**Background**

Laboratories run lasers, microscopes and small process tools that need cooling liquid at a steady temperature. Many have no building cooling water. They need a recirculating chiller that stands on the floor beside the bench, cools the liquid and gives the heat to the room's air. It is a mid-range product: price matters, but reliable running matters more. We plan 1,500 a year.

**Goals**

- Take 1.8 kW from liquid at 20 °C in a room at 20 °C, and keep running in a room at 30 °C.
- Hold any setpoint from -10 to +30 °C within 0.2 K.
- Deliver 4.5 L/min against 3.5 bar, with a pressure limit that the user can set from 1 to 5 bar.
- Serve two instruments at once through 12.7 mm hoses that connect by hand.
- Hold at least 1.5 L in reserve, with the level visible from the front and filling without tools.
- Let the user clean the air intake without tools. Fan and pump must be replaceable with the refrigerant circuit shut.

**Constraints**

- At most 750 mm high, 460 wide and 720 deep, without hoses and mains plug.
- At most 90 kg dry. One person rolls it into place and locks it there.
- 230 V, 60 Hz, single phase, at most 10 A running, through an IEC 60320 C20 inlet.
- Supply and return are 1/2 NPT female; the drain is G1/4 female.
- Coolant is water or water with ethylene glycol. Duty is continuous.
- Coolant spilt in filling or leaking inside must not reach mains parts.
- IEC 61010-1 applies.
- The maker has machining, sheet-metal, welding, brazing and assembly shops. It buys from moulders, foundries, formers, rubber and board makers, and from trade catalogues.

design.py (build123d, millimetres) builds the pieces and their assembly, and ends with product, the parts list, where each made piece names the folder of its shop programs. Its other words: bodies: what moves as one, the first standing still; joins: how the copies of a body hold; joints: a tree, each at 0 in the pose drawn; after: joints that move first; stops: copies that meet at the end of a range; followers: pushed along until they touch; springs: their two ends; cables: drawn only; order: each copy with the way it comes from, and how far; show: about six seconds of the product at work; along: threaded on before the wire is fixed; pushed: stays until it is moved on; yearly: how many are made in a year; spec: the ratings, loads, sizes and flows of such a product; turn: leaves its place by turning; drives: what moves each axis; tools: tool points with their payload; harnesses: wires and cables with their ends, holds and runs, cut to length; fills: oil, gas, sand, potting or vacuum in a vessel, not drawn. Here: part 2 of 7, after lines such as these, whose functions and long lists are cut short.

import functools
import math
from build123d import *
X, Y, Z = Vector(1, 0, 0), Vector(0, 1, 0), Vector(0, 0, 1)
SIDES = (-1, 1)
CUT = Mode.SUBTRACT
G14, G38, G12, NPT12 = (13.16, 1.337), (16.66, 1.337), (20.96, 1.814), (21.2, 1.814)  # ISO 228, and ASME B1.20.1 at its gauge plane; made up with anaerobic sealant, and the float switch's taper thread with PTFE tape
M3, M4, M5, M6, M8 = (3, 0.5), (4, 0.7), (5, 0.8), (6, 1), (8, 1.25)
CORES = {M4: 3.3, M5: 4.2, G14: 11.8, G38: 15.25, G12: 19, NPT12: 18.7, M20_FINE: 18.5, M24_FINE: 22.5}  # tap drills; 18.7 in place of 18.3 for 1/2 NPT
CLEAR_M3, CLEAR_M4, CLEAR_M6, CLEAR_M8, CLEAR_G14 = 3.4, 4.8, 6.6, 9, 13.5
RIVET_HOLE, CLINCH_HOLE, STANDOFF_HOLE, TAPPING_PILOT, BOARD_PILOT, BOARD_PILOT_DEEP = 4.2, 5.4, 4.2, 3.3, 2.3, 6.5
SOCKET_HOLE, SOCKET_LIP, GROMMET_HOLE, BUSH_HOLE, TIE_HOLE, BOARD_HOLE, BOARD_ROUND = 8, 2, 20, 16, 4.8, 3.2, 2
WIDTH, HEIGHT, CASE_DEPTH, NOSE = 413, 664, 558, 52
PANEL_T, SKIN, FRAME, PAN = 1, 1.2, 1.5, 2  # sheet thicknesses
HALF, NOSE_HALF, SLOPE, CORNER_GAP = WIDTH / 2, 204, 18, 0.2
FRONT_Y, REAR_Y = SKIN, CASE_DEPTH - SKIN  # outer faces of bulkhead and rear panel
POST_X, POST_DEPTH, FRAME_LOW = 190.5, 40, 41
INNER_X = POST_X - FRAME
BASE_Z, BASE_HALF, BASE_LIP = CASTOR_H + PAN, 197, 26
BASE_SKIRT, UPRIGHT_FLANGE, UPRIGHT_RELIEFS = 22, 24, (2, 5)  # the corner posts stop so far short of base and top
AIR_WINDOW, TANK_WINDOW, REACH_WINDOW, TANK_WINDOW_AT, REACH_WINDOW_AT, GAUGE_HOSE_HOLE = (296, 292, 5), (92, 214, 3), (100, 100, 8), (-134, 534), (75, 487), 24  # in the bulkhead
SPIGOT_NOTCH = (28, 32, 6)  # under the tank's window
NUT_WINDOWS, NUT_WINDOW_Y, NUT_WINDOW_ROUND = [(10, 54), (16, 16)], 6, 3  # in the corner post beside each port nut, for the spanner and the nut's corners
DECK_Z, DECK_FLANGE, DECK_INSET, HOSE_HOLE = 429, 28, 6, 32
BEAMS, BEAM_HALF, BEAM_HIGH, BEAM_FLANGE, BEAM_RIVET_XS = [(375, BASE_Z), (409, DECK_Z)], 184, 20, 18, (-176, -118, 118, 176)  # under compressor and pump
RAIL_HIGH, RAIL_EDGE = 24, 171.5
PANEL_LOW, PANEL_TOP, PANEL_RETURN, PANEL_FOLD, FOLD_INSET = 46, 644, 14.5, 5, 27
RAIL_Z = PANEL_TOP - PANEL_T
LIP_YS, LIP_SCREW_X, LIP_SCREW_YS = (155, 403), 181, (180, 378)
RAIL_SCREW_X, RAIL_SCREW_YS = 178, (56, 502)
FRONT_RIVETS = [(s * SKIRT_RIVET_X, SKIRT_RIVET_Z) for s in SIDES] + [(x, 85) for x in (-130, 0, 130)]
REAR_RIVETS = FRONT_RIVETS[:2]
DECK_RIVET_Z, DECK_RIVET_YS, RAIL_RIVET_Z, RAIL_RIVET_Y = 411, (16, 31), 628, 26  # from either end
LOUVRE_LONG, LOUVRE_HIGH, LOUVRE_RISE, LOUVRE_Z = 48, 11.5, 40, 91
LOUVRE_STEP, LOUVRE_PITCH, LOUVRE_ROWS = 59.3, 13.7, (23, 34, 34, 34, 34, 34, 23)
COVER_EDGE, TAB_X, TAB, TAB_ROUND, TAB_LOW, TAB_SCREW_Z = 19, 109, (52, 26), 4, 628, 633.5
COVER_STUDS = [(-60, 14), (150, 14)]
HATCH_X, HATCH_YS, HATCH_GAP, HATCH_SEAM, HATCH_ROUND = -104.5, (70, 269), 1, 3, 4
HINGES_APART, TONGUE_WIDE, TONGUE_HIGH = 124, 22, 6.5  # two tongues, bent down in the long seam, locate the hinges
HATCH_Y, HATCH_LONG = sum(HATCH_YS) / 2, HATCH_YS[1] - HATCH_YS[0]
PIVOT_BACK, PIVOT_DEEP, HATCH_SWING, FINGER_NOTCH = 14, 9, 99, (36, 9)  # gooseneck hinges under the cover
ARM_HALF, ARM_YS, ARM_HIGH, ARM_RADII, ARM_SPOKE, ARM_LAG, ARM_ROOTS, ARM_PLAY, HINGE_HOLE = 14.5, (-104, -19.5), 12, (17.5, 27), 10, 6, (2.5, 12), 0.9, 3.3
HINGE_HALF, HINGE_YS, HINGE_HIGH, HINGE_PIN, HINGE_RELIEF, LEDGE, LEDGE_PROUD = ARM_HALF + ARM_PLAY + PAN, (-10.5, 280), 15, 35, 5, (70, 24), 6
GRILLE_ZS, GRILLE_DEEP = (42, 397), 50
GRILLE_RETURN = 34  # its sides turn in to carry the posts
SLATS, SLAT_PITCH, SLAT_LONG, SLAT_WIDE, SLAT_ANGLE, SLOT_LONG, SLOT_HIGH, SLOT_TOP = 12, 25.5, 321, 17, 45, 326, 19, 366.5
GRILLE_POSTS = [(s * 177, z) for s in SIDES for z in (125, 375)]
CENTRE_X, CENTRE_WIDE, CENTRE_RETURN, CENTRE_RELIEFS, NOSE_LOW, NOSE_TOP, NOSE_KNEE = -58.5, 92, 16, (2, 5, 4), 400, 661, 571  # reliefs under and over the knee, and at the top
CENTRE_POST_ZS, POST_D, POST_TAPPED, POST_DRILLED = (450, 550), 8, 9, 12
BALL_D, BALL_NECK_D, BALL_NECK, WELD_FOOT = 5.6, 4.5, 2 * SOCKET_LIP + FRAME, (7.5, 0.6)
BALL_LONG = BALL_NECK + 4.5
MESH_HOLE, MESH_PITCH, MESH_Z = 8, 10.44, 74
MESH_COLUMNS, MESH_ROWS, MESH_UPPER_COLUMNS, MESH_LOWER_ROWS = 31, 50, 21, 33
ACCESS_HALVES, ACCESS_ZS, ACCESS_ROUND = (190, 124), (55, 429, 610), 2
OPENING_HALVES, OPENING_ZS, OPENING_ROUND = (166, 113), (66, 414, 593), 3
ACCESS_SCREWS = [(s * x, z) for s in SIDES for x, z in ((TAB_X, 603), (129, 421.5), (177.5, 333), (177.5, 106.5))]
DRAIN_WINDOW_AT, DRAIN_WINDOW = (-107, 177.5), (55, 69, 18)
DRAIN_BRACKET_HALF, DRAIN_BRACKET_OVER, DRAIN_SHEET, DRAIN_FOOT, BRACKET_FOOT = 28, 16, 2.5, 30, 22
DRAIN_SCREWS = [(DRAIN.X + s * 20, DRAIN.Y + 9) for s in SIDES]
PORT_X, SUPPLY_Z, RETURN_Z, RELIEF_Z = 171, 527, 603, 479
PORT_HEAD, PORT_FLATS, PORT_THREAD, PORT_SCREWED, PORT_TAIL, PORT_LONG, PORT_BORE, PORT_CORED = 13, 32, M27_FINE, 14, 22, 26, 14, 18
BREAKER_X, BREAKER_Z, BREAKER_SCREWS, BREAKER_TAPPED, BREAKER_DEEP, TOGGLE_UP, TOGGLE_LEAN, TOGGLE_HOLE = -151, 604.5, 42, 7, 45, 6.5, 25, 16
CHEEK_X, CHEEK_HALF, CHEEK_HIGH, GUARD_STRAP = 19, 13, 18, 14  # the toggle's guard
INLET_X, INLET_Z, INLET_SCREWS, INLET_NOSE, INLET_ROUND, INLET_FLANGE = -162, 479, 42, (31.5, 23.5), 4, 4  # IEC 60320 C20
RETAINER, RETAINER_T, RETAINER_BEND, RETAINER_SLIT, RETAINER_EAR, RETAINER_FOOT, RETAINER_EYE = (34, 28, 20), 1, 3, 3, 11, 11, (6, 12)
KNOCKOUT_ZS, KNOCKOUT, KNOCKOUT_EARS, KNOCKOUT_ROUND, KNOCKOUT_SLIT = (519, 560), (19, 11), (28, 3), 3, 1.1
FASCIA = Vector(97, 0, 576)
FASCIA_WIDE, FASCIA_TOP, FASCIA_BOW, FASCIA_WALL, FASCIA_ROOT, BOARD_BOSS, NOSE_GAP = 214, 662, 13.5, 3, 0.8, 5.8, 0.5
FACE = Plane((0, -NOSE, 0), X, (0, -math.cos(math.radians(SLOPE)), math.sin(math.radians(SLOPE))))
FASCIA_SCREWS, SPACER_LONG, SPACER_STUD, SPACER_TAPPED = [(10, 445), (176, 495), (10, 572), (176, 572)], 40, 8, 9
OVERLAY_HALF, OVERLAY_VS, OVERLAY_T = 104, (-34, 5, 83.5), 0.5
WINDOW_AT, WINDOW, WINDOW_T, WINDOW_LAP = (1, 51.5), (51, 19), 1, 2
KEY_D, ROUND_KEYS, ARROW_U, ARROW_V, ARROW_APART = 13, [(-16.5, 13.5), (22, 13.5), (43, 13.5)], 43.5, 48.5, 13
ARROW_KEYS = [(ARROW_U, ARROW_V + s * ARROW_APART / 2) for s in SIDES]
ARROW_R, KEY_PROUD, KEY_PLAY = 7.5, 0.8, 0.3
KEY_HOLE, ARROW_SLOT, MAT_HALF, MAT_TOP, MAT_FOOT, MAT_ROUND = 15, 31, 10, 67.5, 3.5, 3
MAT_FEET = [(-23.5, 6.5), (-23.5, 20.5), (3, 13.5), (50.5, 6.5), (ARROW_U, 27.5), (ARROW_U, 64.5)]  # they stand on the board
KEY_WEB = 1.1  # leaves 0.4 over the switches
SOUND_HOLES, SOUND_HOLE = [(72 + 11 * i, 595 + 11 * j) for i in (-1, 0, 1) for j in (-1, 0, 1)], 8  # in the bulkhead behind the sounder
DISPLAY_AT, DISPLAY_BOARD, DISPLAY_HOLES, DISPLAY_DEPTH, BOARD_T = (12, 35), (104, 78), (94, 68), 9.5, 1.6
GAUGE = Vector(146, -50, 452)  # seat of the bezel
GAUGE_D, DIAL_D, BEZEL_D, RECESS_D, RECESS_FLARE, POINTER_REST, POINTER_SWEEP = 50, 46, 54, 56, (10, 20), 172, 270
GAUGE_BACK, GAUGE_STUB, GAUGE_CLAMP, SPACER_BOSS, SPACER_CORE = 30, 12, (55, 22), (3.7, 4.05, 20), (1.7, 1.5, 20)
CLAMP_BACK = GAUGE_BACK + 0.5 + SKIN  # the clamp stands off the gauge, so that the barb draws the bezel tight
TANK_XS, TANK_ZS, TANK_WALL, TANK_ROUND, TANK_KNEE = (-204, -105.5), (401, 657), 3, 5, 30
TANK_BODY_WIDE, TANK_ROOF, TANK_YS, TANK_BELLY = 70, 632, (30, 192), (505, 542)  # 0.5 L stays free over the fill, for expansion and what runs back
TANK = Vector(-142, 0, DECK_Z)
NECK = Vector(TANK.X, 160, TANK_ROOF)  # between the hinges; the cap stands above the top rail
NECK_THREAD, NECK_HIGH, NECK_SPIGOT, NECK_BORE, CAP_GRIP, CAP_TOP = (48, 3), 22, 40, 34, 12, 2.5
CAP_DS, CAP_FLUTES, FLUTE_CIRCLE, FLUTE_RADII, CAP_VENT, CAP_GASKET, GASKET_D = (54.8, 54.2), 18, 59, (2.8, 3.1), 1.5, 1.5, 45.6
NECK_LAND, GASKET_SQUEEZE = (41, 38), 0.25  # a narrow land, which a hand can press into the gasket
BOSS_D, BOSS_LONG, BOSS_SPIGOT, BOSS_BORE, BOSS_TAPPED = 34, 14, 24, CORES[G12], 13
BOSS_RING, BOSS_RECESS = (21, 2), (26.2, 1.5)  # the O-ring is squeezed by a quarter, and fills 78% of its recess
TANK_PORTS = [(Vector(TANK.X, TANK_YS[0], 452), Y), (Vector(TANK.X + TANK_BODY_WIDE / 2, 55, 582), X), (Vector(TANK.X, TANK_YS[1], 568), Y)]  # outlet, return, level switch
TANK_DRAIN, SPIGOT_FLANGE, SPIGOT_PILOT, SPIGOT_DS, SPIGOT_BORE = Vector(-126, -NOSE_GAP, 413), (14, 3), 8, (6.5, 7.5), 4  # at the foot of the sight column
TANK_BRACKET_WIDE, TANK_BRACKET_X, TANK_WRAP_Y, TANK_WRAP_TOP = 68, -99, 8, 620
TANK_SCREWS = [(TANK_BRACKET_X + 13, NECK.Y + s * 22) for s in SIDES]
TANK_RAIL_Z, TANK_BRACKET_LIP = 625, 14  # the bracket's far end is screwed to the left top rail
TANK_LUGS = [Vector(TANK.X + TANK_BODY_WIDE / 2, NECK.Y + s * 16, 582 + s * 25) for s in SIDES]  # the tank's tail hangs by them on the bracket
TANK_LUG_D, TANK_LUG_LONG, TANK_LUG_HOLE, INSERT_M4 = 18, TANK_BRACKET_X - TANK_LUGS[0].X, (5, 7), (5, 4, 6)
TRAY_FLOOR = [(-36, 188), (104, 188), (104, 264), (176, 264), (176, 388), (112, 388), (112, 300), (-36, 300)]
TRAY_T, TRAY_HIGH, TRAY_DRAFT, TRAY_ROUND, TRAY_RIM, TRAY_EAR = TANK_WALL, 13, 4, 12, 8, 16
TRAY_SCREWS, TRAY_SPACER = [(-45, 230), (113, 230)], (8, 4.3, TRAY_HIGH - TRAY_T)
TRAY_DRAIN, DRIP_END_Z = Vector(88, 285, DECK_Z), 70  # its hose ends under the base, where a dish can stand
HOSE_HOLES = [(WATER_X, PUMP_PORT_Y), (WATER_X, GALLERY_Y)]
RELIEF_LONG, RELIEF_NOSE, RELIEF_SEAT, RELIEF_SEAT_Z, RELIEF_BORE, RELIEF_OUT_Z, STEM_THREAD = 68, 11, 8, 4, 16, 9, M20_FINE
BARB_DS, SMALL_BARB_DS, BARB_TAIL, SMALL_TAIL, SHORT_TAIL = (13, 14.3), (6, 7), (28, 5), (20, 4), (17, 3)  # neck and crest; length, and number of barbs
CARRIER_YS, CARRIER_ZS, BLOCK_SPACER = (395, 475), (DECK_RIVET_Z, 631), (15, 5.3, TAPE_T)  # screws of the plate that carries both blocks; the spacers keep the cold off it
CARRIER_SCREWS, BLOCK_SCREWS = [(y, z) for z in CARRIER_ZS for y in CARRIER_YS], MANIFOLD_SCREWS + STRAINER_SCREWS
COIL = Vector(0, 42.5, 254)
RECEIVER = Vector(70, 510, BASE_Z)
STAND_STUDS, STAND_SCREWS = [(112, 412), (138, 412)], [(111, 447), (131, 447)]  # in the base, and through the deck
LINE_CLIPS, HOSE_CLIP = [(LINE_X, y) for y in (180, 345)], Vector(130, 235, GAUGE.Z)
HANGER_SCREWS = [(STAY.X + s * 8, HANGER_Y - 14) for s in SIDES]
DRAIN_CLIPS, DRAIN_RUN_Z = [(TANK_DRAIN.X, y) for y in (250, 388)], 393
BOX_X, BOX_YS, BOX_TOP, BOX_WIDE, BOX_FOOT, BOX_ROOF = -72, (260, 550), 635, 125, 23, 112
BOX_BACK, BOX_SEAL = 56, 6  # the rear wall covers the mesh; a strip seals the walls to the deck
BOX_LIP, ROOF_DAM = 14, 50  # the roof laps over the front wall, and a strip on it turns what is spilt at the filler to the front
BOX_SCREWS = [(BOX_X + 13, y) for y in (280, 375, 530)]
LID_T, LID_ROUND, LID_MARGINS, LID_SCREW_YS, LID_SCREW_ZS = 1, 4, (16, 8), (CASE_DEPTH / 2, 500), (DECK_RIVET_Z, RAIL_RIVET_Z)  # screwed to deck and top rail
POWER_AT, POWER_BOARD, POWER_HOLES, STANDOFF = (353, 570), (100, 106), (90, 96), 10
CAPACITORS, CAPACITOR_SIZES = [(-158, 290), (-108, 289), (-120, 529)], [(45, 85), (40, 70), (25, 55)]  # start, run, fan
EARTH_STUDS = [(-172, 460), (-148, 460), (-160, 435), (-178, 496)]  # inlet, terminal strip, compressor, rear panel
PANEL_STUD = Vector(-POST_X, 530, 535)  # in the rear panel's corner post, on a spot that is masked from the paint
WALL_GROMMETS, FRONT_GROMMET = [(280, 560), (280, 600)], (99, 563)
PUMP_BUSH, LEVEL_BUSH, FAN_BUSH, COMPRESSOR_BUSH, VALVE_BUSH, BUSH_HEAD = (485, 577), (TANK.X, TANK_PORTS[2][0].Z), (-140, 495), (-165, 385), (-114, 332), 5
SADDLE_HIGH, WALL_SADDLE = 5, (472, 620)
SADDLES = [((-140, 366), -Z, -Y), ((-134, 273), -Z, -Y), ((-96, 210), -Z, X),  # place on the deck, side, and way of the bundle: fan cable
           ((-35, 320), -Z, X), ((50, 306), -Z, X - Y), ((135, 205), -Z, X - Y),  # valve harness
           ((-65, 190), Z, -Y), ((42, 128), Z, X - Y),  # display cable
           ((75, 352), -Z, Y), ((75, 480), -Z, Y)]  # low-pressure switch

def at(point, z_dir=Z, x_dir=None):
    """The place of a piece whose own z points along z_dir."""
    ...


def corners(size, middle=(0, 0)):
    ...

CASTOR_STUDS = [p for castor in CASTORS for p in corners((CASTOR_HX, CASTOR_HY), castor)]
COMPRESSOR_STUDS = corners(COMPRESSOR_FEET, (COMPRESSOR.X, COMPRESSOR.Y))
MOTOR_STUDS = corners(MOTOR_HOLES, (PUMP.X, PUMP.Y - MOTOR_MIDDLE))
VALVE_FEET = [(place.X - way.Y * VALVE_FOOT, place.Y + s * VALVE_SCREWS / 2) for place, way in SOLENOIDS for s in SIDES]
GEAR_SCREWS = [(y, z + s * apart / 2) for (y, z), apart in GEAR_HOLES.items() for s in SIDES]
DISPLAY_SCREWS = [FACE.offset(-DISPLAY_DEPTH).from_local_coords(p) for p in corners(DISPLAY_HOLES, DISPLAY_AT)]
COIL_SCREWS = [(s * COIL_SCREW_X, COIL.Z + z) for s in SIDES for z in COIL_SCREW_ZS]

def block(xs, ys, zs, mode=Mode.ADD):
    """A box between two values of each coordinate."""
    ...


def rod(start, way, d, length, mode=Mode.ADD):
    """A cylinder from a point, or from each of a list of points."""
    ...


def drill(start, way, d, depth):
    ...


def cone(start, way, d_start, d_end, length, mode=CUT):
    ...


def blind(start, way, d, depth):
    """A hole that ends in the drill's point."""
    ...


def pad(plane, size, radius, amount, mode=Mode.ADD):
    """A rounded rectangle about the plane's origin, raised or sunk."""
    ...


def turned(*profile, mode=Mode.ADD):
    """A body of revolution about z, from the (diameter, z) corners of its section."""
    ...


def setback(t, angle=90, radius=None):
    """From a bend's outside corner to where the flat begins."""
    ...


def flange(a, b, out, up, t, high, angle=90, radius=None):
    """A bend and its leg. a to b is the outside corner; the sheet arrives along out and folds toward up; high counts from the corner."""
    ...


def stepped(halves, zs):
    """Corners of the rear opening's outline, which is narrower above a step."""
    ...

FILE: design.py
# ---- Frame; each sheet has its outer face on its own zero plane
def make_base_pan():
    front, rear, back = FRONT_Y + FRAME, REAR_Y - FRAME, setback(PAN)
    lip_z = PANEL_LOW + PANEL_T - BASE_Z
    with BuildPart() as pan:
        block((back - BASE_HALF, BASE_HALF - back), (front + back, rear - back), (-PAN, 0))
        for y, out, rivets in ((front, -Y, FRONT_RIVETS), (rear, Y, REAR_RIVETS)):
            flange((-POST_X, y, 0), (POST_X, y, 0), out, -Z, PAN, BASE_Z - FRAME_LOW)
            drill([(x, y, z - BASE_Z) for x, z in rivets], -out, RIVET_HOLE, PAN)
        for s in SIDES:
            x = s * BASE_HALF
            flange((x, front + 2 * back, 0), (x, rear - 2 * back, 0), X * s, -Z, PAN, BASE_SKIRT)
            block((x, x - s * PAN), LIP_YS, (lip_z + back, -back))  # the skirt is deep only between the castors
            flange((x, LIP_YS[0], lip_z), (x, LIP_YS[1], lip_z), -Z, X * -s, PAN, BASE_LIP)
            drill([(s * LIP_SCREW_X, y, lip_z) for y in LIP_SCREW_YS], Z, CLINCH_HOLE, PAN)
        drill([(x, y, 0) for x, y in CASTOR_STUDS], -Z, M8[0], PAN)
        drill([(x, y, 0) for x, y in STAND_STUDS + COMPRESSOR_STUDS], -Z, M6[0], PAN)
        drill((TRAY_DRAIN.X, TRAY_DRAIN.Y, 0), -Z, BUSH_HOLE, PAN)
        drill((RECEIVER.X, RECEIVER.Y, 0), -Z, CLEAR_M8, PAN)
        drill([(x, y, 0) for x, y in DRAIN_SCREWS + VALVE_FEET], -Z, TAPPING_PILOT, PAN)
        drill([(x, y, 0) for x, y in LINE_CLIPS], -Z, TIE_HOLE, PAN)
        drill([(x, BEAMS[0][0], 0) for x in BEAM_RIVET_XS], -Z, RIVET_HOLE, PAN)
    return pan.part


def upright(inward, top):
    """Sheet, corner posts and top flange that bulkhead and rear panel have in common."""
    flat, (under, over) = POST_X - setback(FRAME), UPRIGHT_RELIEFS
    block((-flat, flat), (0, inward.Y * FRAME), (FRAME_LOW, top - setback(FRAME)))
    flange((under - RAIL_EDGE, 0, top), (RAIL_EDGE - under, 0, top), Z, inward, FRAME, UPRIGHT_FLANGE)
    for s in SIDES:
        flange((s * POST_X, 0, BASE_Z + under), (s * POST_X, 0, top - over), X * s, inward, FRAME, POST_DEPTH)
        rivets = [(y, DECK_RIVET_Z) for y in DECK_RIVET_YS] + [(RAIL_RIVET_Y, RAIL_RIVET_Z)]
        drill([(s * POST_X, inward.Y * (y - SKIN), z) for y, z in rivets], X * -s, RIVET_HOLE, FRAME)


def make_bulkhead():
    top = HEIGHT - SKIN - SOCKET_LIP
    with BuildPart() as sheet:
        upright(Y, top)
        for (x, z), (*size, radius) in (((0, COIL.Z), AIR_WINDOW), (TANK_WINDOW_AT, TANK_WINDOW), (REACH_WINDOW_AT, REACH_WINDOW)):  # the last reaches the back of gauge and display
            pad(Plane((x, 0, z), X, Y), size, radius, FRAME, CUT)
        pad(Plane((TANK_DRAIN.X, 0, TANK_DRAIN.Z + SPIGOT_NOTCH[2]), X, Y), SPIGOT_NOTCH[:2], SPIGOT_NOTCH[2], FRAME, CUT)
        drill([(x, 0, z) for x, z in FRONT_RIVETS], Y, RIVET_HOLE, FRAME)
        drill([(x, 0, z) for x, z in COIL_SCREWS + FASCIA_SCREWS + [(CENTRE_X, z) for z in CENTRE_POST_ZS]], Y, CLEAR_M4, FRAME)
        drill([(x, 0, z) for x, z in GRILLE_POSTS], Y, SOCKET_HOLE, FRAME)
        drill([(x, y - FRONT_Y, top) for x, y in COVER_STUDS], -Z, SOCKET_HOLE, FRAME)
        drill((GAUGE.X, 0, GAUGE.Z), Y, GAUGE_HOSE_HOLE, FRAME)
        drill([(x, 0, z) for x, z in SOUND_HOLES], Y, SOUND_HOLE, FRAME)
        drill((FRONT_GROMMET[0], 0, FRONT_GROMMET[1]), Y, GROMMET_HOLE, FRAME)
    return sheet.part


def make_rear_panel():
    with BuildPart() as sheet:
        upright(-Y, HEIGHT - SKIN)
        with BuildSketch(Plane.XZ) as opening:
            Polygon(*stepped(OPENING_HALVES, OPENING_ZS), align=None)
            fillet(opening.vertices(), OPENING_ROUND)
        extrude(amount=FRAME, mode=CUT)
        drill([(x, 0, z) for x, z in REAR_RIVETS], -Y, RIVET_HOLE, FRAME)
        drill([(x, 0, z) for x, z in ACCESS_SCREWS + [(s * TAB_X, TAB_SCREW_Z) for s in SIDES]], -Y, CLINCH_HOLE, FRAME)
        drill([(PORT_X, 0, z) for z in (SUPPLY_Z, RETURN_Z)], -Y, PORT_THREAD[0] + 0.5, FRAME)
        drill((PORT_X, 0, RELIEF_Z), -Y, STEM_THREAD[0] + 0.6, FRAME)
        drill(PANEL_STUD - Y * REAR_Y, X, M4[0], FRAME)
        for z in (SUPPLY_Z, RETURN_Z):
            for size in NUT_WINDOWS:
                pad(Plane((POST_X, -NUT_WINDOW_Y - size[0] / 2, z), Y, -X), size, NUT_WINDOW_ROUND, FRAME, CUT)
        drill((BREAKER_X, 0, BREAKER_Z + TOGGLE_UP), -Y, TOGGLE_HOLE, FRAME)
        drill([p for s in SIDES for p in ((BREAKER_X, 0, BREAKER_Z + s * BREAKER_SCREWS / 2), (INLET_X + s * INLET_SCREWS / 2, 0, INLET_Z))], -Y, CLEAR_M3, FRAME)
        pad(Plane((INLET_X, 0, INLET_Z), X, -Y), [size + 0.6 for size in INLET_NOSE], INLET_ROUND, FRAME, CUT)
        with BuildSketch(Plane.XZ):  # knock-outs for nine-pin D-sub sockets, each on two bridges
            with Locations(*[(INLET_X, z) for z in KNOCKOUT_ZS]):
                for slit, mode in ((KNOCKOUT_SLIT, Mode.ADD), (0, CUT)):  # a slit in place of a sheared line
                    RectangleRounded(*(size + 2 * slit for size in KNOCKOUT), KNOCKOUT_ROUND + slit, mode=mode)
                    SlotOverall(*(size + 2 * slit for size in KNOCKOUT_EARS), mode=mode)
                Rectangle(FRAME, 2 * KNOCKOUT[1], mode=CUT)
        extrude(amount=FRAME, mode=CUT)
    return sheet.part


def make_deck():
    ys, flat = (DECK_INSET, CASE_DEPTH - DECK_INSET), INNER_X - setback(PAN)
    with BuildPart() as deck:
        block((-flat, flat), ys, (-PAN, 0))
        for s in SIDES:
            flange((s * INNER_X, ys[0], 0), (s * INNER_X, ys[1], 0), X * s, -Z, PAN, DECK_FLANGE)
            drill([(s * INNER_X, y, DECK_RIVET_Z - DECK_Z) for end in DECK_RIVET_YS for y in (end, CASE_DEPTH - end)], X * -s, RIVET_HOLE, PAN)
        drill([(-INNER_X, y, DECK_RIVET_Z - DECK_Z) for y in LID_SCREW_YS], X, TAPPING_PILOT, PAN)
        drill([(INNER_X, y, CARRIER_ZS[0] - DECK_Z) for y in CARRIER_YS], -X, TAPPING_PILOT, PAN)
        for d, holes in ((HOSE_HOLE, HOSE_HOLES), (M6[0], MOTOR_STUDS), (TAPPING_PILOT, BOX_SCREWS + TANK_SCREWS + TRAY_SCREWS), (CLEAR_M4, STAND_SCREWS + HANGER_SCREWS),
                         (CLEAR_M8, CAPACITORS), (M4[0], EARTH_STUDS), (BUSH_HOLE, [FAN_BUSH, COMPRESSOR_BUSH, VALVE_BUSH, (TRAY_DRAIN.X, TRAY_DRAIN.Y)]),
                         (RIVET_HOLE, [(x, BEAMS[1][0]) for x in BEAM_RIVET_XS]), (TIE_HOLE, [(HOSE_CLIP.X, HOSE_CLIP.Y), *DRAIN_CLIPS, *(place for place, *_ in SADDLES)])):
            drill([(x, y, 0) for x, y in holes], -Z, d, PAN)
    return deck.part


def make_cross_beam():  # a Z section with its rivets along x
    web, back = BEAM_FLANGE / 2, setback(FRAME)
    with BuildPart() as beam:
        block((-BEAM_HALF, BEAM_HALF), (web, web + FRAME), (back - BEAM_HIGH, -back))
        flange((-BEAM_HALF, web + FRAME, 0), (BEAM_HALF, web + FRAME, 0), Z, -Y, FRAME, BEAM_FLANGE)
        flange((-BEAM_HALF, web, -BEAM_HIGH), (BEAM_HALF, web, -BEAM_HIGH), -Z, Y, FRAME, 12)
        drill([X * x for x in BEAM_RIVET_XS], -Z, RIVET_HOLE, FRAME)
    return beam.part


def make_top_rail():
    half = CASE_DEPTH / 2 - DECK_INSET
    with BuildPart() as rail:
        block((RAIL_EDGE - INNER_X, -setback(PAN)), (-half, half), (-PAN, 0))
        flange((0, -half, 0), (0, half, 0), X, -Z, PAN, RAIL_HIGH)
        drill([(RAIL_SCREW_X - INNER_X, y - CASE_DEPTH / 2, 0) for y in RAIL_SCREW_YS], -Z, CLINCH_HOLE, PAN)
        drill([(0, s * (CASE_DEPTH / 2 - RAIL_RIVET_Y), RAIL_RIVET_Z - RAIL_Z) for s in SIDES], -X, RIVET_HOLE, PAN)
        drill([(0, s * (LID_SCREW_YS[1] - CASE_DEPTH / 2), RAIL_RIVET_Z - RAIL_Z) for s in (*SIDES, 0)], -X, TAPPING_PILOT, PAN)
        drill([(0, y - CASE_DEPTH / 2, CARRIER_ZS[1] - RAIL_Z) for y in CARRIER_YS], -X, TAPPING_PILOT, PAN)
        drill([(0, CASE_DEPTH / 2 - y, TANK_RAIL_Z - RAIL_Z) for _, y in TANK_SCREWS], -X, CLEAR_M4, PAN)
    return rail.part


# ---- Covers
LOUVRE_COLUMNS = [(CASE_DEPTH / 2 + (column - 3) * LOUVRE_STEP, rows) for column, rows in enumerate(LOUVRE_ROWS)]
MESH = [((column - MESH_COLUMNS // 2) * MESH_PITCH, MESH_Z + row * MESH_PITCH) for row in range(MESH_ROWS) for column in range(MESH_COLUMNS)
        if (row < MESH_LOWER_ROWS or abs(column - MESH_COLUMNS // 2) <= MESH_UPPER_COLUMNS // 2) and not (column < 8 and 7 <= row < 14)]


def plain_panel():
    """The right panel without its louvres."""
    back = setback(PANEL_T)
    with BuildPart() as panel:
        block((-PANEL_T, 0), (back, CASE_DEPTH - back), (PANEL_LOW + back, PANEL_TOP - back))
        for y, out in ((0, -Y), (CASE_DEPTH, Y)):
            flange((0, y, PANEL_LOW + back), (0, y, PANEL_TOP - back), out, -X, PANEL_T, PANEL_RETURN)
        flange((0, POST_DEPTH + 5, PANEL_TOP), (0, CASE_DEPTH - POST_DEPTH - 5, PANEL_TOP), Z, -X, PANEL_T, HALF - RAIL_EDGE)
        flange((0, FOLD_INSET, PANEL_LOW), (0, CASE_DEPTH - FOLD_INSET, PANEL_LOW), -Z, -X, PANEL_T, PANEL_FOLD)
        block((BASE_HALF - BASE_LIP - HALF, -PANEL_FOLD), LIP_YS, (PANEL_LOW, PANEL_LOW + PANEL_T))  # wide only between the castors
        drill([(RAIL_SCREW_X - HALF, y, RAIL_Z) for y in RAIL_SCREW_YS] + [(LIP_SCREW_X - HALF, y, PANEL_LOW) for y in LIP_SCREW_YS], Z, CLEAR_M4, PANEL_T)
    return panel.part


def louvre_field(y, rows, mode=Mode.ADD):
    block((-PANEL_T, 0), (y - LOUVRE_LONG / 2 - 2, y + LOUVRE_LONG / 2 + 2), (LOUVRE_Z - 2, LOUVRE_Z + rows * LOUVRE_PITCH), mode)


@functools.cache
def louvre_column(rows):
    """A strip of the panel with one column of louvres."""
    rise = math.radians(LOUVRE_RISE)
    mitre = PANEL_T / 2 * math.tan(rise / 2)
    tip = Vector(-PANEL_T / 2 - LOUVRE_HIGH * math.sin(rise), LOUVRE_HIGH * math.cos(rise))
    across = Vector(math.cos(rise), math.sin(rise)) * (PANEL_T / 2)
    with BuildPart() as louvre:
        with BuildSketch(Plane.XZ):
            Polygon((0, -1), (0, mitre), tip + across, tip - across, (-PANEL_T, -mitre), (-PANEL_T, -1), align=None)
        extrude(amount=LOUVRE_LONG / 2, both=True)
    with BuildPart() as column:
        louvre_field(0, rows)
        with Locations(*[(0, 0, LOUVRE_Z + row * LOUVRE_PITCH) for row in range(rows)]):
            Box(PANEL_T, LOUVRE_LONG, LOUVRE_HIGH, align=(Align.MAX, Align.CENTER, Align.MIN), mode=CUT)
            add(louvre.part)
    return column.part


@functools.cache
def make_right_panel():
    plain, columns = plain_panel(), [Pos(0, y, 0) * louvre_column(rows) for y, rows in LOUVRE_COLUMNS]
    with BuildPart() as panel:
        add(plain)
        for y, rows in LOUVRE_COLUMNS:
            louvre_field(y, rows, CUT)
        add(columns)
    return panel.part


def make_left_panel():
    right = mirror(make_right_panel(), Plane.YZ)
    with BuildPart() as panel:
        add(right)
    return panel.part


def make_access_plate():
    with BuildPart() as plate:
        with BuildSketch(Plane.XZ) as outline:
            Polygon(*stepped(ACCESS_HALVES, ACCESS_ZS), align=None)
            fillet([v for v in outline.vertices() if (abs(v.X), v.Y) != (ACCESS_HALVES[1], ACCESS_ZS[1])], ACCESS_ROUND)
            with Locations(DRAIN_WINDOW_AT):
                RectangleRounded(*DRAIN_WINDOW, mode=CUT)
            with Locations(*ACCESS_SCREWS):
                Circle(CLEAR_M4 / 2, mode=CUT)
            blank, hole = outline.face(), Wire.make_rect(MESH_HOLE, MESH_HOLE)
            add(Face(blank.outer_wire(), [*blank.inner_wires(), *(Pos(x, z) * hole for x, z in MESH)]), mode=Mode.REPLACE)
        extrude(amount=SKIN, dir=-Y)
    return plate.part


def make_top_cover():
    back = setback(SKIN)
    flat, corner = HALF - back, back + SKIN
    notch = (HATCH_YS[0] - HATCH_GAP, HATCH_YS[1] + HATCH_GAP)
    with BuildPart() as cover:
        block((-flat, flat), (back, CASE_DEPTH - back), (-SKIN, 0))
        pad(Plane((-HALF, HATCH_Y, 0)), (2 * (HALF + HATCH_X + HATCH_SEAM), notch[1] - notch[0]), HATCH_ROUND, -SKIN, CUT)
        for s, y0, y1 in ((1, corner, CASE_DEPTH - corner), (-1, corner, notch[0]), (-1, notch[1], CASE_DEPTH - corner)):
            flange((s * HALF, y0, 0), (s * HALF, y1, 0), X * s, -Z, SKIN, COVER_EDGE)
        for y, out in ((0, -Y), (CASE_DEPTH, Y)):
            flange((-flat, y, 0), (flat, y, 0), out, -Z, SKIN, COVER_EDGE)
            block((-HALF, HALF), (y, y - out.Y * SKIN), (-COVER_EDGE, -corner))  # laps that close the corners
            for s in SIDES:
                block((s * HALF, s * (HALF - SKIN)), (y - out.Y * (SKIN + CORNER_GAP), y - out.Y * corner), (-COVER_EDGE, -corner))
        for s in SIDES:
            pad(Plane((s * TAB_X, CASE_DEPTH, TAB_LOW - HEIGHT + TAB[1] / 2), X, -Y), TAB, TAB_ROUND, SKIN)
            drill((s * TAB_X, CASE_DEPTH, TAB_SCREW_Z - HEIGHT), -Y, CLEAR_M4, SKIN)
    return cover.part


def make_hatch():
    wide, half, back = HALF + HATCH_X, HATCH_LONG / 2, setback(SKIN)
    with BuildPart() as hatch:
        block((back, wide), (-half, half), (-SKIN, 0))
        fillet(hatch.edges().filter_by(Axis.Z).group_by(Axis.X)[-1], HATCH_ROUND)
        flange((0, -half, 0), (0, half, 0), -X, -Z, SKIN, COVER_EDGE)
        pad(Plane(Z * -COVER_EDGE, Y, X), (FINGER_NOTCH[0], 2 * FINGER_NOTCH[1]), FINGER_NOTCH[1] - 1, SKIN, CUT)
        for s in SIDES:
            y0, y1 = ((s * HINGES_APART + side * TONGUE_WIDE) / 2 for side in SIDES)
            block((wide - back - SKIN, wide), (y0 - FRAME, y1 + FRAME), (-SKIN, 0), CUT)  # bend reliefs
            block((wide - back - SKIN, wide - back), (y0, y1), (-SKIN, 0))
            flange((wide, y0, 0), (wide, y1, 0), X, -Z, SKIN, TONGUE_HIGH)
    return hatch.part


def channel(half, ys, top, high, t=SKIN):
    """A sheet channel that opens downward."""
    block((setback(t) - half, half - setback(t)), ys, (top - t, top))
    for s in SIDES:
        flange((s * half, ys[0], top), (s * half, ys[1], top), X * s, -Z, t, high)


def make_hatch_arm():
    (inner, outer), top = ARM_RADII, PIVOT_DEEP - SKIN
    with BuildPart() as arm:
        channel(ARM_HALF, ARM_YS, top, ARM_HIGH, PAN)  # stiffens the hatch
        with BuildSketch(Plane.YZ.offset(-ARM_HALF), Plane.YZ.offset(ARM_HALF - PAN)) as cheek:
            Circle(outer)
            Rectangle(outer, outer, rotation=ARM_LAG, align=Align.MAX, mode=Mode.INTERSECT)
            Rectangle(-ARM_YS[0], ARM_HIGH - top, align=Align.MAX)
            Circle(inner, mode=CUT)
            Polygon((ARM_YS[1], 0), (-inner, 0), (ARM_YS[1], top - setback(PAN)), align=None)  # runs out into the bend without a notch
            with PolarLocations((outer - ARM_SPOKE / 2) / 2, 1, ARM_LAG - 90):
                SlotCenterToCenter(outer - ARM_SPOKE / 2, ARM_SPOKE)
            for corner, radius in zip(((-ARM_SPOKE / 2, -inner, 0), (-outer, top - ARM_HIGH, 0)), ARM_ROOTS):
                fillet(cheek.vertices().sort_by_distance(corner)[0], radius)
            Circle(HINGE_HOLE / 2, mode=CUT)
        extrude(amount=PAN)
    return arm.part


def make_hatch_bracket():  # its web stops the open hatch, and its tail carries that load across the cover
    top, back = PIVOT_DEEP - SKIN, setback(PAN)
    with BuildPart() as bracket:
        channel(HINGE_HALF, HINGE_YS, top, HINGE_HIGH, PAN)
        drill(X * -HINGE_HALF, X, HINGE_HOLE, 2 * HINGE_HALF)
        for s in SIDES:  # slots in the bends keep the holes round
            block((s * HINGE_HALF, s * (HINGE_HALF - back)), (-HINGE_RELIEF / 2, HINGE_RELIEF / 2), (top - back, top), CUT)
    return bracket.part


def make_hatch_ledge():
    with BuildPart() as ledge:
        pad(Plane.XY, LEDGE, 3, -SKIN)
    return ledge.part


def make_grille():
    back, (low, top) = setback(SKIN), GRILLE_ZS
    flat, corner = NOSE_HALF - back, back + SKIN
    with BuildPart() as grille:
        block((-flat, flat), (0, SKIN), (low + back, top - back))
        for z, out in ((low, -Z), (top, Z)):
            flange((corner - NOSE_HALF, 0, z), (NOSE_HALF - corner, 0, z), out, Y, SKIN, GRILLE_DEEP)
            block((SKIN + CORNER_GAP - NOSE_HALF, NOSE_HALF - SKIN - CORNER_GAP), (corner, GRILLE_DEEP), (z, z - out.Z * SKIN))
        for s in SIDES:
            flange((s * NOSE_HALF, 0, low + back), (s * NOSE_HALF, 0, top - back), X * s, Y, SKIN, GRILLE_DEEP - back)
            block((s * NOSE_HALF, s * (NOSE_HALF - SKIN)), (corner, GRILLE_DEEP - back), (low, top))  # laps that close the corners
            flange((s * NOSE_HALF, GRILLE_DEEP, low + back), (s * NOSE_HALF, GRILLE_DEEP, top - back), Y, X * -s, SKIN, GRILLE_RETURN)
        for k in range(SLATS):
            root = SLOT_TOP - SLOT_HIGH - k * SLAT_PITCH
            block((-SLOT_LONG / 2, SLOT_LONG / 2), (0, SKIN), (root, root + SLOT_HIGH), CUT)
            fold = root + setback(SKIN, SLAT_ANGLE)
            flange((-SLAT_LONG / 2, 0, fold), (SLAT_LONG / 2, 0, fold), Z, Y, SKIN, SLAT_WIDE, SLAT_ANGLE)
    return grille.part


def ball_end(z):
    """Section of the neck and ball that snap into a rubber socket."""
    neck = z + BALL_NECK
    return (BALL_NECK_D, z), (BALL_NECK_D, neck), (BALL_D, neck + 1), (BALL_D, neck + 2), (3, z + BALL_LONG), (0, z + BALL_LONG)


def make_grille_post():
    shank = NOSE - GRILLE_DEEP + FRONT_Y - SOCKET_LIP
    with BuildPart() as post:
        turned((0, 0), (WELD_FOOT[0], 0), (WELD_FOOT[0], shank), *ball_end(shank))
    return post.part


def make_cover_stud():
    with BuildPart() as stud:
        turned((0, 0), (WELD_FOOT[0], 0), WELD_FOOT, (BALL_NECK_D, WELD_FOOT[1]), *ball_end(0)[1:])
    return stud.part


def make_centre_cover():
    half, up, inward = CENTRE_WIDE / 2, FACE.y_dir, -FACE.z_dir
    flat, low = half - setback(SKIN), NOSE_LOW - NOSE_KNEE
    slant = (NOSE_TOP - NOSE_KNEE) / up.Z
    with BuildPart() as cover:
        block((-flat, flat), (0, SKIN), (low, -setback(SKIN, SLOPE)))
        flange(X * -flat, X * flat, Z, Y, SKIN, slant - setback(SKIN, 90 - SLOPE), SLOPE)
        flange(up * slant - X * flat, up * slant + X * flat, up, inward, SKIN, NOSE - NOSE_GAP - slant * up.Y, 90 - SLOPE)
        for s in SIDES:
            flange((s * half, 0, low), (s * half, 0, -CENTRE_RELIEFS[0]), X * s, Y, SKIN, CENTRE_RETURN)
            flange(X * s * half + up * CENTRE_RELIEFS[1], X * s * half + up * (slant - CENTRE_RELIEFS[2]), X * s, inward, SKIN, CENTRE_RETURN)
    return cover.part


def make_centre_post():
    long = NOSE - SKIN + FRONT_Y
    with BuildPart() as post:
        rod((0, 0, 0), Z, POST_D, long)
        drill((0, 0, long), -Z, M4[0], POST_TAPPED)
        drill((0, 0, long), -Z, CORES[M4], POST_DRILLED)
    return post.part

def make_breaker_guard():
    flat, ys = CHEEK_X - setback(PAN), [TOGGLE_UP + s * CHEEK_HALF for s in SIDES]
    with BuildPart() as guard:
        block((-flat, flat), ys, (0, PAN))
        pad(Plane.XY, (GUARD_STRAP, BREAKER_SCREWS + GUARD_STRAP), GUARD_STRAP / 2 - 1, PAN)
        for s in SIDES:
            flange(*[(s * CHEEK_X, y, 0) for y in ys], X * s, Z, PAN, CHEEK_HIGH)
        drill(Y * TOGGLE_UP, Z, TOGGLE_HOLE, PAN)
        drill([(0, s * BREAKER_SCREWS / 2, 0) for s in SIDES], Z, CLEAR_M3, PAN)
    return guard.part


def make_plug_retainer():
    """A slit band that a screw draws tight round the mains plug."""
    (wide, high, deep), t, bend, slit = RETAINER, RETAINER_T, RETAINER_BEND, RETAINER_SLIT / 2
    foot, back = setback(t), setback(t, radius=bend)
    with BuildPart() as band:
        block((back - wide / 2, wide / 2 - back), (-high / 2, t - high / 2), (foot, deep))
        for s in SIDES:
            x = s * wide / 2
            flange((x, -high / 2, foot), (x, -high / 2, deep), X * s, Y, t, high - back, radius=bend)
            flange((x, high / 2, foot), (x, high / 2, deep), Y, X * -s, t, wide / 2 - slit - foot, radius=bend)
            flange((s * slit, high / 2 - t, foot), (s * slit, high / 2 - t, deep), X * -s, Y, t, RETAINER_EAR)
            flange(*[(x - s * t, end * RETAINER_FOOT / 2, 0) for end in SIDES], -Z, X * s, t, RETAINER_FOOT)
            drill((s * INLET_SCREWS / 2, 0, 0), Z, CLEAR_M3, t)
        drill((-wide / 2, high / 2 + RETAINER_EYE[0], RETAINER_EYE[1]), X, CLEAR_M3, wide)
    return band.part


# ---- Fascia
def fascia_body(wall):
    """The fascia's outer form, or the room inside it."""
    half, rim = FASCIA_WIDE / 2, -NOSE_GAP
    radius = (half ** 2 + FASCIA_BOW ** 2) / (2 * FASCIA_BOW)
    with BuildPart() as body:
        with BuildSketch(Plane((0, rim, (NOSE_LOW + FASCIA_TOP) / 2 - FASCIA.Z), X, -Y)):
            Rectangle(FASCIA_WIDE - 2 * wall, FASCIA_TOP - NOSE_LOW - 2 * wall)
        extrude(amount=NOSE + FASCIA_BOW + 5, taper=1.2 if wall else 1)
        rod((0, radius - NOSE - FASCIA_BOW, -200), Z, 2 * (radius - wall), 400, Mode.INTERSECT)
        split(bisect_by=FACE.offset(-wall), keep=Keep.BOTTOM)
        fillet([edge for edge in body.edges() if edge.center().Y < rim - 1], 1 if wall else 2)
    return body.part


def moulded_fascia():
    """The fascia as it leaves the mould."""
    outer, room, seat = fascia_body(0), fascia_body(FASCIA_WALL), GAUGE - FASCIA
    upward = (Align.CENTER, Align.CENTER, Align.MIN)
    screws = [Vector(x, FRONT_Y - SPACER_LONG, z) - FASCIA for x, z in FASCIA_SCREWS]
    with BuildPart() as inside:  # bosses and the gauge's cup
        with BuildSketch(*[Plane(p + Y * 3 + Z * 0.8, X, -Y) for p in DISPLAY_SCREWS]):  # oval, since the screws lean
            SlotCenterToCenter(1.6, BOARD_BOSS, rotation=90)
        extrude(amount=13, taper=-0.6)
        split(bisect_by=FACE.offset(-DISPLAY_DEPTH), keep=Keep.TOP)
        with Locations(at(seat + Y * FASCIA_WALL, -Y)):
            Cone(RECESS_D / 2 + 2, RECESS_D / 2 + 2 + RECESS_FLARE[0], RECESS_FLARE[1], align=upward)
        with Locations(*[at(p, -Y) for p in screws]):
            Cone(*SPACER_BOSS, align=upward)
            Cone(*SPACER_CORE, align=upward, mode=CUT)
        add(room, mode=Mode.INTERSECT)
    with BuildPart() as fascia:
        add(outer)
        add(room, mode=CUT)
        add(inside.part)
        fillet([edge for face in fascia.faces() if face.area > 5000 for wire in face.inner_wires() for edge in wire.edges()], FASCIA_ROOT)
        with Locations(at(seat, -Y)):
            Cone(RECESS_D / 2, RECESS_D / 2 + RECESS_FLARE[0], RECESS_FLARE[1], align=upward, mode=CUT)
        fillet(fascia.faces().sort_by_distance(seat)[0].edges(), FASCIA_ROOT)
        cone([p + FACE.z_dir * BOARD_PILOT_DEEP + Y * 0.7 for p in DISPLAY_SCREWS], -Y, 3, 3.2, 8)  # cored from under the overlay
        drill(seat, Y, GAUGE_D + 0.6, FASCIA_WALL)
        middle = FACE.offset(-FASCIA_WALL / 2)
        drill([middle.from_local_coords(p) + Y * 6 for p in ROUND_KEYS], -Y, KEY_HOLE, 12)
        for place, size in ((WINDOW_AT, [size + 2 * WINDOW_LAP + 1 for size in WINDOW]), ((ARROW_U, ARROW_V), (KEY_HOLE, ARROW_SLOT))):
            pad(Plane(middle.from_local_coords(place) + Y * 8, X, -Y), size, 1, 16, CUT)
    return fascia.part


def make_fascia():
    moulding = moulded_fascia()
    with BuildPart() as fascia:
        add(moulding)
        drill(DISPLAY_SCREWS, FACE.z_dir, BOARD_PILOT, BOARD_PILOT_DEEP)
    return fascia.part


def keys(play):
    """Outlines of the five keys."""
    with BuildSketch() as outlines:
        for s, place in zip(SIDES, ARROW_KEYS):
            with Locations(place):
                RegularPolygon(ARROW_R + 2 * play, 3, rotation=s * 90)
        fillet(outlines.vertices(), 0.6 + play)
        with Locations(*ROUND_KEYS):
            Circle(KEY_D / 2 + play)
    return outlines.sketch


def make_overlay():
    (low, side, top), openings = OVERLAY_VS, keys(KEY_PLAY)
    with BuildPart() as overlay:
        with BuildSketch():
            with BuildLine():
                Polyline((OVERLAY_HALF, side), (OVERLAY_HALF, top), (-OVERLAY_HALF, top), (-OVERLAY_HALF, side))
                ThreePointArc((-OVERLAY_HALF, side), (0, low), (OVERLAY_HALF, side))
            make_face()
            with Locations(WINDOW_AT):
                RectangleRounded(*WINDOW, 0.5, mode=CUT)
            add(openings, mode=CUT)
        extrude(amount=OVERLAY_T)
    return overlay.part


def make_key_mat():
    tops, (left, low) = keys(0), (size - MAT_HALF for size in ROUND_KEYS[0])
    inner, right, knee = ARROW_U - MAT_HALF, ARROW_U + MAT_HALF, low + 2 * MAT_HALF
    with BuildPart() as mat:
        with BuildSketch() as web:
            Polygon((left, low), (right, low), (right, MAT_TOP), (inner, MAT_TOP), (inner, knee), (left, knee), align=None)
            fillet(web.vertices(), MAT_ROUND)
        extrude(amount=-KEY_WEB)
        rod(MAT_FEET, -Z, MAT_FOOT, DISPLAY_DEPTH - FASCIA_WALL)
        extrude(tops, FASCIA_WALL + OVERLAY_T + KEY_PROUD, dir=Z)
    return mat.part


def make_display_window():
    with BuildPart() as window:
        pad(Plane.XY, [size + 2 * WINDOW_LAP for size in WINDOW], 1, -WINDOW_T)
    return window.part


def bare_board(size, holes):
    with BuildPart() as board:
        pad(Plane.XY, size, BOARD_ROUND, BOARD_T)
        drill([(u, v, 0) for u, v in corners(holes)], Z, BOARD_HOLE, BOARD_T)
    return board.part


def make_display_board():
    return bare_board(DISPLAY_BOARD, DISPLAY_HOLES)


def make_power_board():
    return bare_board(POWER_BOARD, POWER_HOLES)


def make_gauge_clamp():
    with BuildPart() as clamp:
        channel(GAUGE_CLAMP[0] / 2, [s * GAUGE_CLAMP[1] / 2 for s in SIDES], 0, CLAMP_BACK - FASCIA_WALL)
        drill((0, 0, 0), -Z, CLEAR_G14, SKIN)
    return clamp.part


def make_electrical_box():
    back, top, (front, rear) = setback(FRAME), BOX_TOP - DECK_Z, BOX_YS
    eaves = front - CORNER_GAP - FRAME
    with BuildPart() as box:
        block((-FRAME, 0), (front + back, rear - back), (back, top - back))
        flange((0, front, back), (0, front, top - back), -Y, -X, FRAME, BOX_ROOF)
        block((-BOX_WIDE, -BOX_ROOF), (front, front + FRAME), (back, RAIL_Z - RAIL_HIGH - 1 - DECK_Z))  # on under the top rail
        flange((0, rear, back), (0, rear, top - back), Y, -X, FRAME, BOX_BACK)
        flange((0, front + back, top), (0, rear - back, top), Z, -X, FRAME, BOX_ROOF)
        block((-BOX_ROOF, -2 * back), (eaves + back, front + back), (top - FRAME, top))
        flange((-BOX_ROOF, eaves, top), (-2 * back, eaves, top), -Y, -Z, FRAME, BOX_LIP)
        flange((-FRAME, front + 2 * back, 0), (-FRAME, rear - 2 * back, 0), -Z, X, FRAME, BOX_FOOT)
        drill([(x - BOX_X, y, 0) for x, y in BOX_SCREWS], Z, CLEAR_M4, FRAME)
        for d, holes in ((TAPPING_PILOT, GEAR_SCREWS), (STANDOFF_HOLE, corners(POWER_HOLES, POWER_AT)), (GROMMET_HOLE, WALL_GROMMETS), (BUSH_HOLE, [PUMP_BUSH]), (TIE_HOLE, [WALL_SADDLE])):
            drill([(0, y, z - DECK_Z) for y, z in holes], -X, d, FRAME)
        drill((LEVEL_BUSH[0] - BOX_X, BOX_YS[0], LEVEL_BUSH[1] - DECK_Z), Y, BUSH_HOLE, FRAME)
    return box.part


def make_box_seal():
    front, rear = BOX_YS[0] + FRAME, BOX_YS[1] - FRAME
    with BuildPart() as seal:
        block((setback(PAN) - INNER_X - BOX_X, -FRAME), (front, front + BOX_SEAL), (0, BOX_SEAL))
        block((-FRAME - BOX_SEAL, -FRAME), (front, rear), (0, BOX_SEAL))
        block((-BOX_BACK, -FRAME), (rear - BOX_SEAL, rear), (0, BOX_SEAL))
    return seal.part


def make_roof_seal():  # its left leg fills the gap under the top rail
    front, right = BOX_YS[0] + FRAME, -2 * setback(FRAME)
    with BuildPart() as seal:
        block((-BOX_ROOF, right), (front, front + ROOF_DAM), (0, BOX_SEAL))
        block((BOX_SEAL - BOX_ROOF, right - BOX_SEAL), (front, front + ROOF_DAM - BOX_SEAL), (0, BOX_SEAL), CUT)
    return seal.part


def side_sheet(ys, zs, t):
    """A flat sheet that four screws hold on deck and top rail."""
    size = [last - first + 2 * margin for (first, last), margin in zip((ys, zs), LID_MARGINS)]
    pad(Plane((0, sum(ys) / 2, sum(zs) / 2), Y, X), size, LID_ROUND, t)
    drill([(min(0, t), y, z) for z in zs for y in ys], X, CLEAR_M4, abs(t))


def make_box_lid():  # shields the switchgear from the louvres
    with BuildPart() as lid:
        side_sheet(LID_SCREW_YS, LID_SCREW_ZS, -LID_T)
    return lid.part


def make_carrier_plate():  # takes the weight of manifold and strainer, and the spanner's torque on them
    with BuildPart() as plate:
        side_sheet(CARRIER_YS, CARRIER_ZS, PAN)
        drill([(0, y, z) for y, z in BLOCK_SCREWS], X, CLEAR_M6, PAN)
    return plate.part


# ---- Tank
def tank_side():
    """Side view of the tank behind its front."""
    (column, tail), roof = TANK_YS, TANK_ROOF - DECK_Z
    Polygon((-column, 0), (column, 0), (column, TANK_BELLY[0] - DECK_Z), (tail, TANK_BELLY[1] - DECK_Z), (tail, roof), (-column, roof), align=None)


def tank_body():
    """The tank's outer form."""
    low, top, knee = (z - DECK_Z for z in (*TANK_ZS, NOSE_KNEE))
    front, back = -NOSE, -NOSE_GAP
    with BuildPart() as rear:
        with BuildSketch(Plane.YZ):
            tank_side()
        extrude(amount=TANK_BODY_WIDE / 2, both=True)
        fillet([edge for edge in rear.edges() if edge.center().Y > 1 - TANK_YS[0]], TANK_ROUND)
    with BuildPart() as body:
        with BuildSketch(Plane.YZ.offset(TANK_XS[0] - TANK.X)) as side:
            Polygon((front, low), (back, low), (back, top), (front + (top - knee) * math.tan(math.radians(SLOPE)), top), (front, knee), align=None)
            fillet(side.vertices().sort_by(Axis.Y)[2], TANK_KNEE)
        extrude(amount=TANK_XS[1] - TANK_XS[0])
        fillet([edge for edge in body.edges() if edge.length < 20 or abs(edge.center().Z - knee) > 10], TANK_ROUND)
        add(rear.part)
    return body.part


def moulded_tank():
    outer = tank_body()
    room = offset(outer, -TANK_WALL)
    with BuildPart() as tank:
        add(outer)
        add(room, mode=CUT)
    return tank.part


def make_tank():
    moulding = moulded_tank()
    with BuildPart() as tank:
        add(moulding)
        drill(NECK - TANK, -Z, NECK_SPIGOT, TANK_WALL)
        for place, way in TANK_PORTS:
            drill(place - TANK, -way, BOSS_SPIGOT, TANK_WALL)
        drill(TANK_DRAIN - TANK, -Y, SPIGOT_PILOT, TANK_WALL)
        drill([lug - TANK for lug in TANK_LUGS], -X, SPIGOT_PILOT, TANK_WALL)
    return tank.part


def make_filler_neck():
    d = NECK_THREAD[0]
    with BuildPart() as neck:
        turned((NECK_BORE, -TANK_WALL), (NECK_SPIGOT, -TANK_WALL), (NECK_SPIGOT, 0), (d, 0), (d, NECK_HIGH - 2), *[(land, NECK_HIGH) for land in NECK_LAND], (NECK_BORE, NECK_HIGH - 2))
    return neck.part


def make_tank_boss():  # G1/2 with a recess for an O-ring
    with BuildPart() as boss:
        turned((BOSS_BORE, -TANK_WALL), (BOSS_SPIGOT, -TANK_WALL), (BOSS_SPIGOT, 0), (BOSS_D, 0), (BOSS_D, BOSS_LONG - 1), (BOSS_D - 2, BOSS_LONG), (BOSS_BORE, BOSS_LONG))
        for hole in ((G12[0], BOSS_TAPPED), BOSS_RECESS):
            drill(Z * BOSS_LONG, -Z, *hole)
    return boss.part


def make_tank_lug():  # takes a brass insert in a blind hole
    with BuildPart() as lug:
        turned((0, -TANK_WALL), (SPIGOT_PILOT, -TANK_WALL), (SPIGOT_PILOT, 0), (TANK_LUG_D, 0), (TANK_LUG_D, TANK_LUG_LONG), (0, TANK_LUG_LONG))
        blind(Z * TANK_LUG_LONG, -Z, *TANK_LUG_HOLE)
    return lug.part


def make_tank_spigot():
    d, high = SPIGOT_FLANGE
    with BuildPart() as spigot:
        turned((0, -TANK_WALL), (SPIGOT_PILOT, -TANK_WALL), (SPIGOT_PILOT, 0), (d, 0), (d, high), *barbs(high, SPIGOT_DS, *SHORT_TAIL))
        Hole(SPIGOT_BORE / 2)
    return spigot.part


def make_tank_cap():
    d, low = NECK_THREAD[0], -CAP_GRIP - CAP_GASKET
    with BuildPart() as cap:
        turned((d, low), (CAP_DS[0], low), (CAP_DS[1], CAP_TOP), (0, CAP_TOP), (0, 0), (d, 0))
        for z, radius in ((0, 1), (CAP_TOP, 2)):
            fillet(cap.edges().filter_by_position(Axis.Z, z, z).filter_by(GeomType.CIRCLE), radius)
        with Locations((0, 0, low)), PolarLocations(FLUTE_CIRCLE / 2, CAP_FLUTES, 180 / CAP_FLUTES):
            Cone(*FLUTE_RADII, CAP_TOP - low, align=(Align.CENTER, Align.CENTER, Align.MIN), mode=CUT)
        drill((0, 0, 0), Z, CAP_VENT, CAP_TOP)
    return cap.part


def make_cap_gasket():
    return ring(GASKET_D, NECK_BORE, CAP_GASKET)


def make_tank_bracket():  # from the deck over the tank to the left top rail
    half, top, back = TANK_BRACKET_WIDE / 2, TANK_ROOF + FRAME - DECK_Z, setback(FRAME)
    origin, rail = Vector(TANK_BRACKET_X, NECK.Y, DECK_Z), PAN - INNER_X - TANK_BRACKET_X
    with BuildPart() as bracket:
        block((0, FRAME), (-half, half), (back, top - back))
        flange((0, -half, 0), (0, half, 0), -Z, X, FRAME, BRACKET_FOOT)
        flange((FRAME, -half, top), (FRAME, half, top), Z, -X, FRAME, FRAME - rail - back)
        flange((rail, -half, top), (rail, half, top), -X, -Z, FRAME, TANK_BRACKET_LIP)
        drill(NECK - origin, Z, NECK_THREAD[0] + 2, FRAME)
        drill([lug - origin for lug in TANK_LUGS], X, CLEAR_M4, TANK_LUG_LONG + FRAME)
        drill([Vector(x, y, DECK_Z) - origin for x, y in TANK_SCREWS], Z, CLEAR_M4, FRAME)
        drill([(rail, y - NECK.Y, TANK_RAIL_Z - DECK_Z) for _, y in TANK_SCREWS], X, TAPPING_PILOT, FRAME)
    return bracket.part


def tray_basin(inset):
    """The tray's outer form, or the room inside it."""
    with BuildPart() as basin:
        with BuildSketch(Plane.XY.offset(inset)) as floor:
            Polygon(*TRAY_FLOOR, align=None)
            fillet(floor.vertices(), TRAY_ROUND)
            if inset:
                offset(amount=-inset)
        extrude(amount=TRAY_HIGH - inset, taper=-TRAY_DRAFT)
        fillet(basin.edges().group_by(Axis.Z)[0], 2 * TRAY_T - inset)
    return basin.part


def tray_sheet(outline):
    """The formed sheet, as far as that outline."""
    outer, room = tray_basin(0), tray_basin(TRAY_T)
    with BuildPart() as sheet:
        extrude(outline, -TRAY_T)
        add(outer)
        add(room, mode=CUT)
        for z, radius in ((TRAY_HIGH - TRAY_T, 1), (TRAY_HIGH, TRAY_T + 1)):
            fillet(sheet.faces().filter_by(Plane.XY).filter_by_position(Axis.Z, z - 0.1, z + 0.1)[0].inner_wires().edges(), radius)
    return sheet.part


def tray_outline():
    with BuildSketch(Plane.XY.offset(TRAY_HIGH)) as rim:
        Polygon(*TRAY_FLOOR, align=None)
        fillet(rim.vertices(), TRAY_ROUND)
        offset(amount=TRAY_RIM)
        with Locations(*TRAY_SCREWS):
            Circle(TRAY_EAR / 2)
        fillet([v for v in rim.vertices() if any(1 < abs(v.Y - y) < TRAY_EAR and abs(v.X - x) < TRAY_EAR for x, y in TRAY_SCREWS)], TRAY_ROUND - TRAY_RIM)
    return rim.sketch
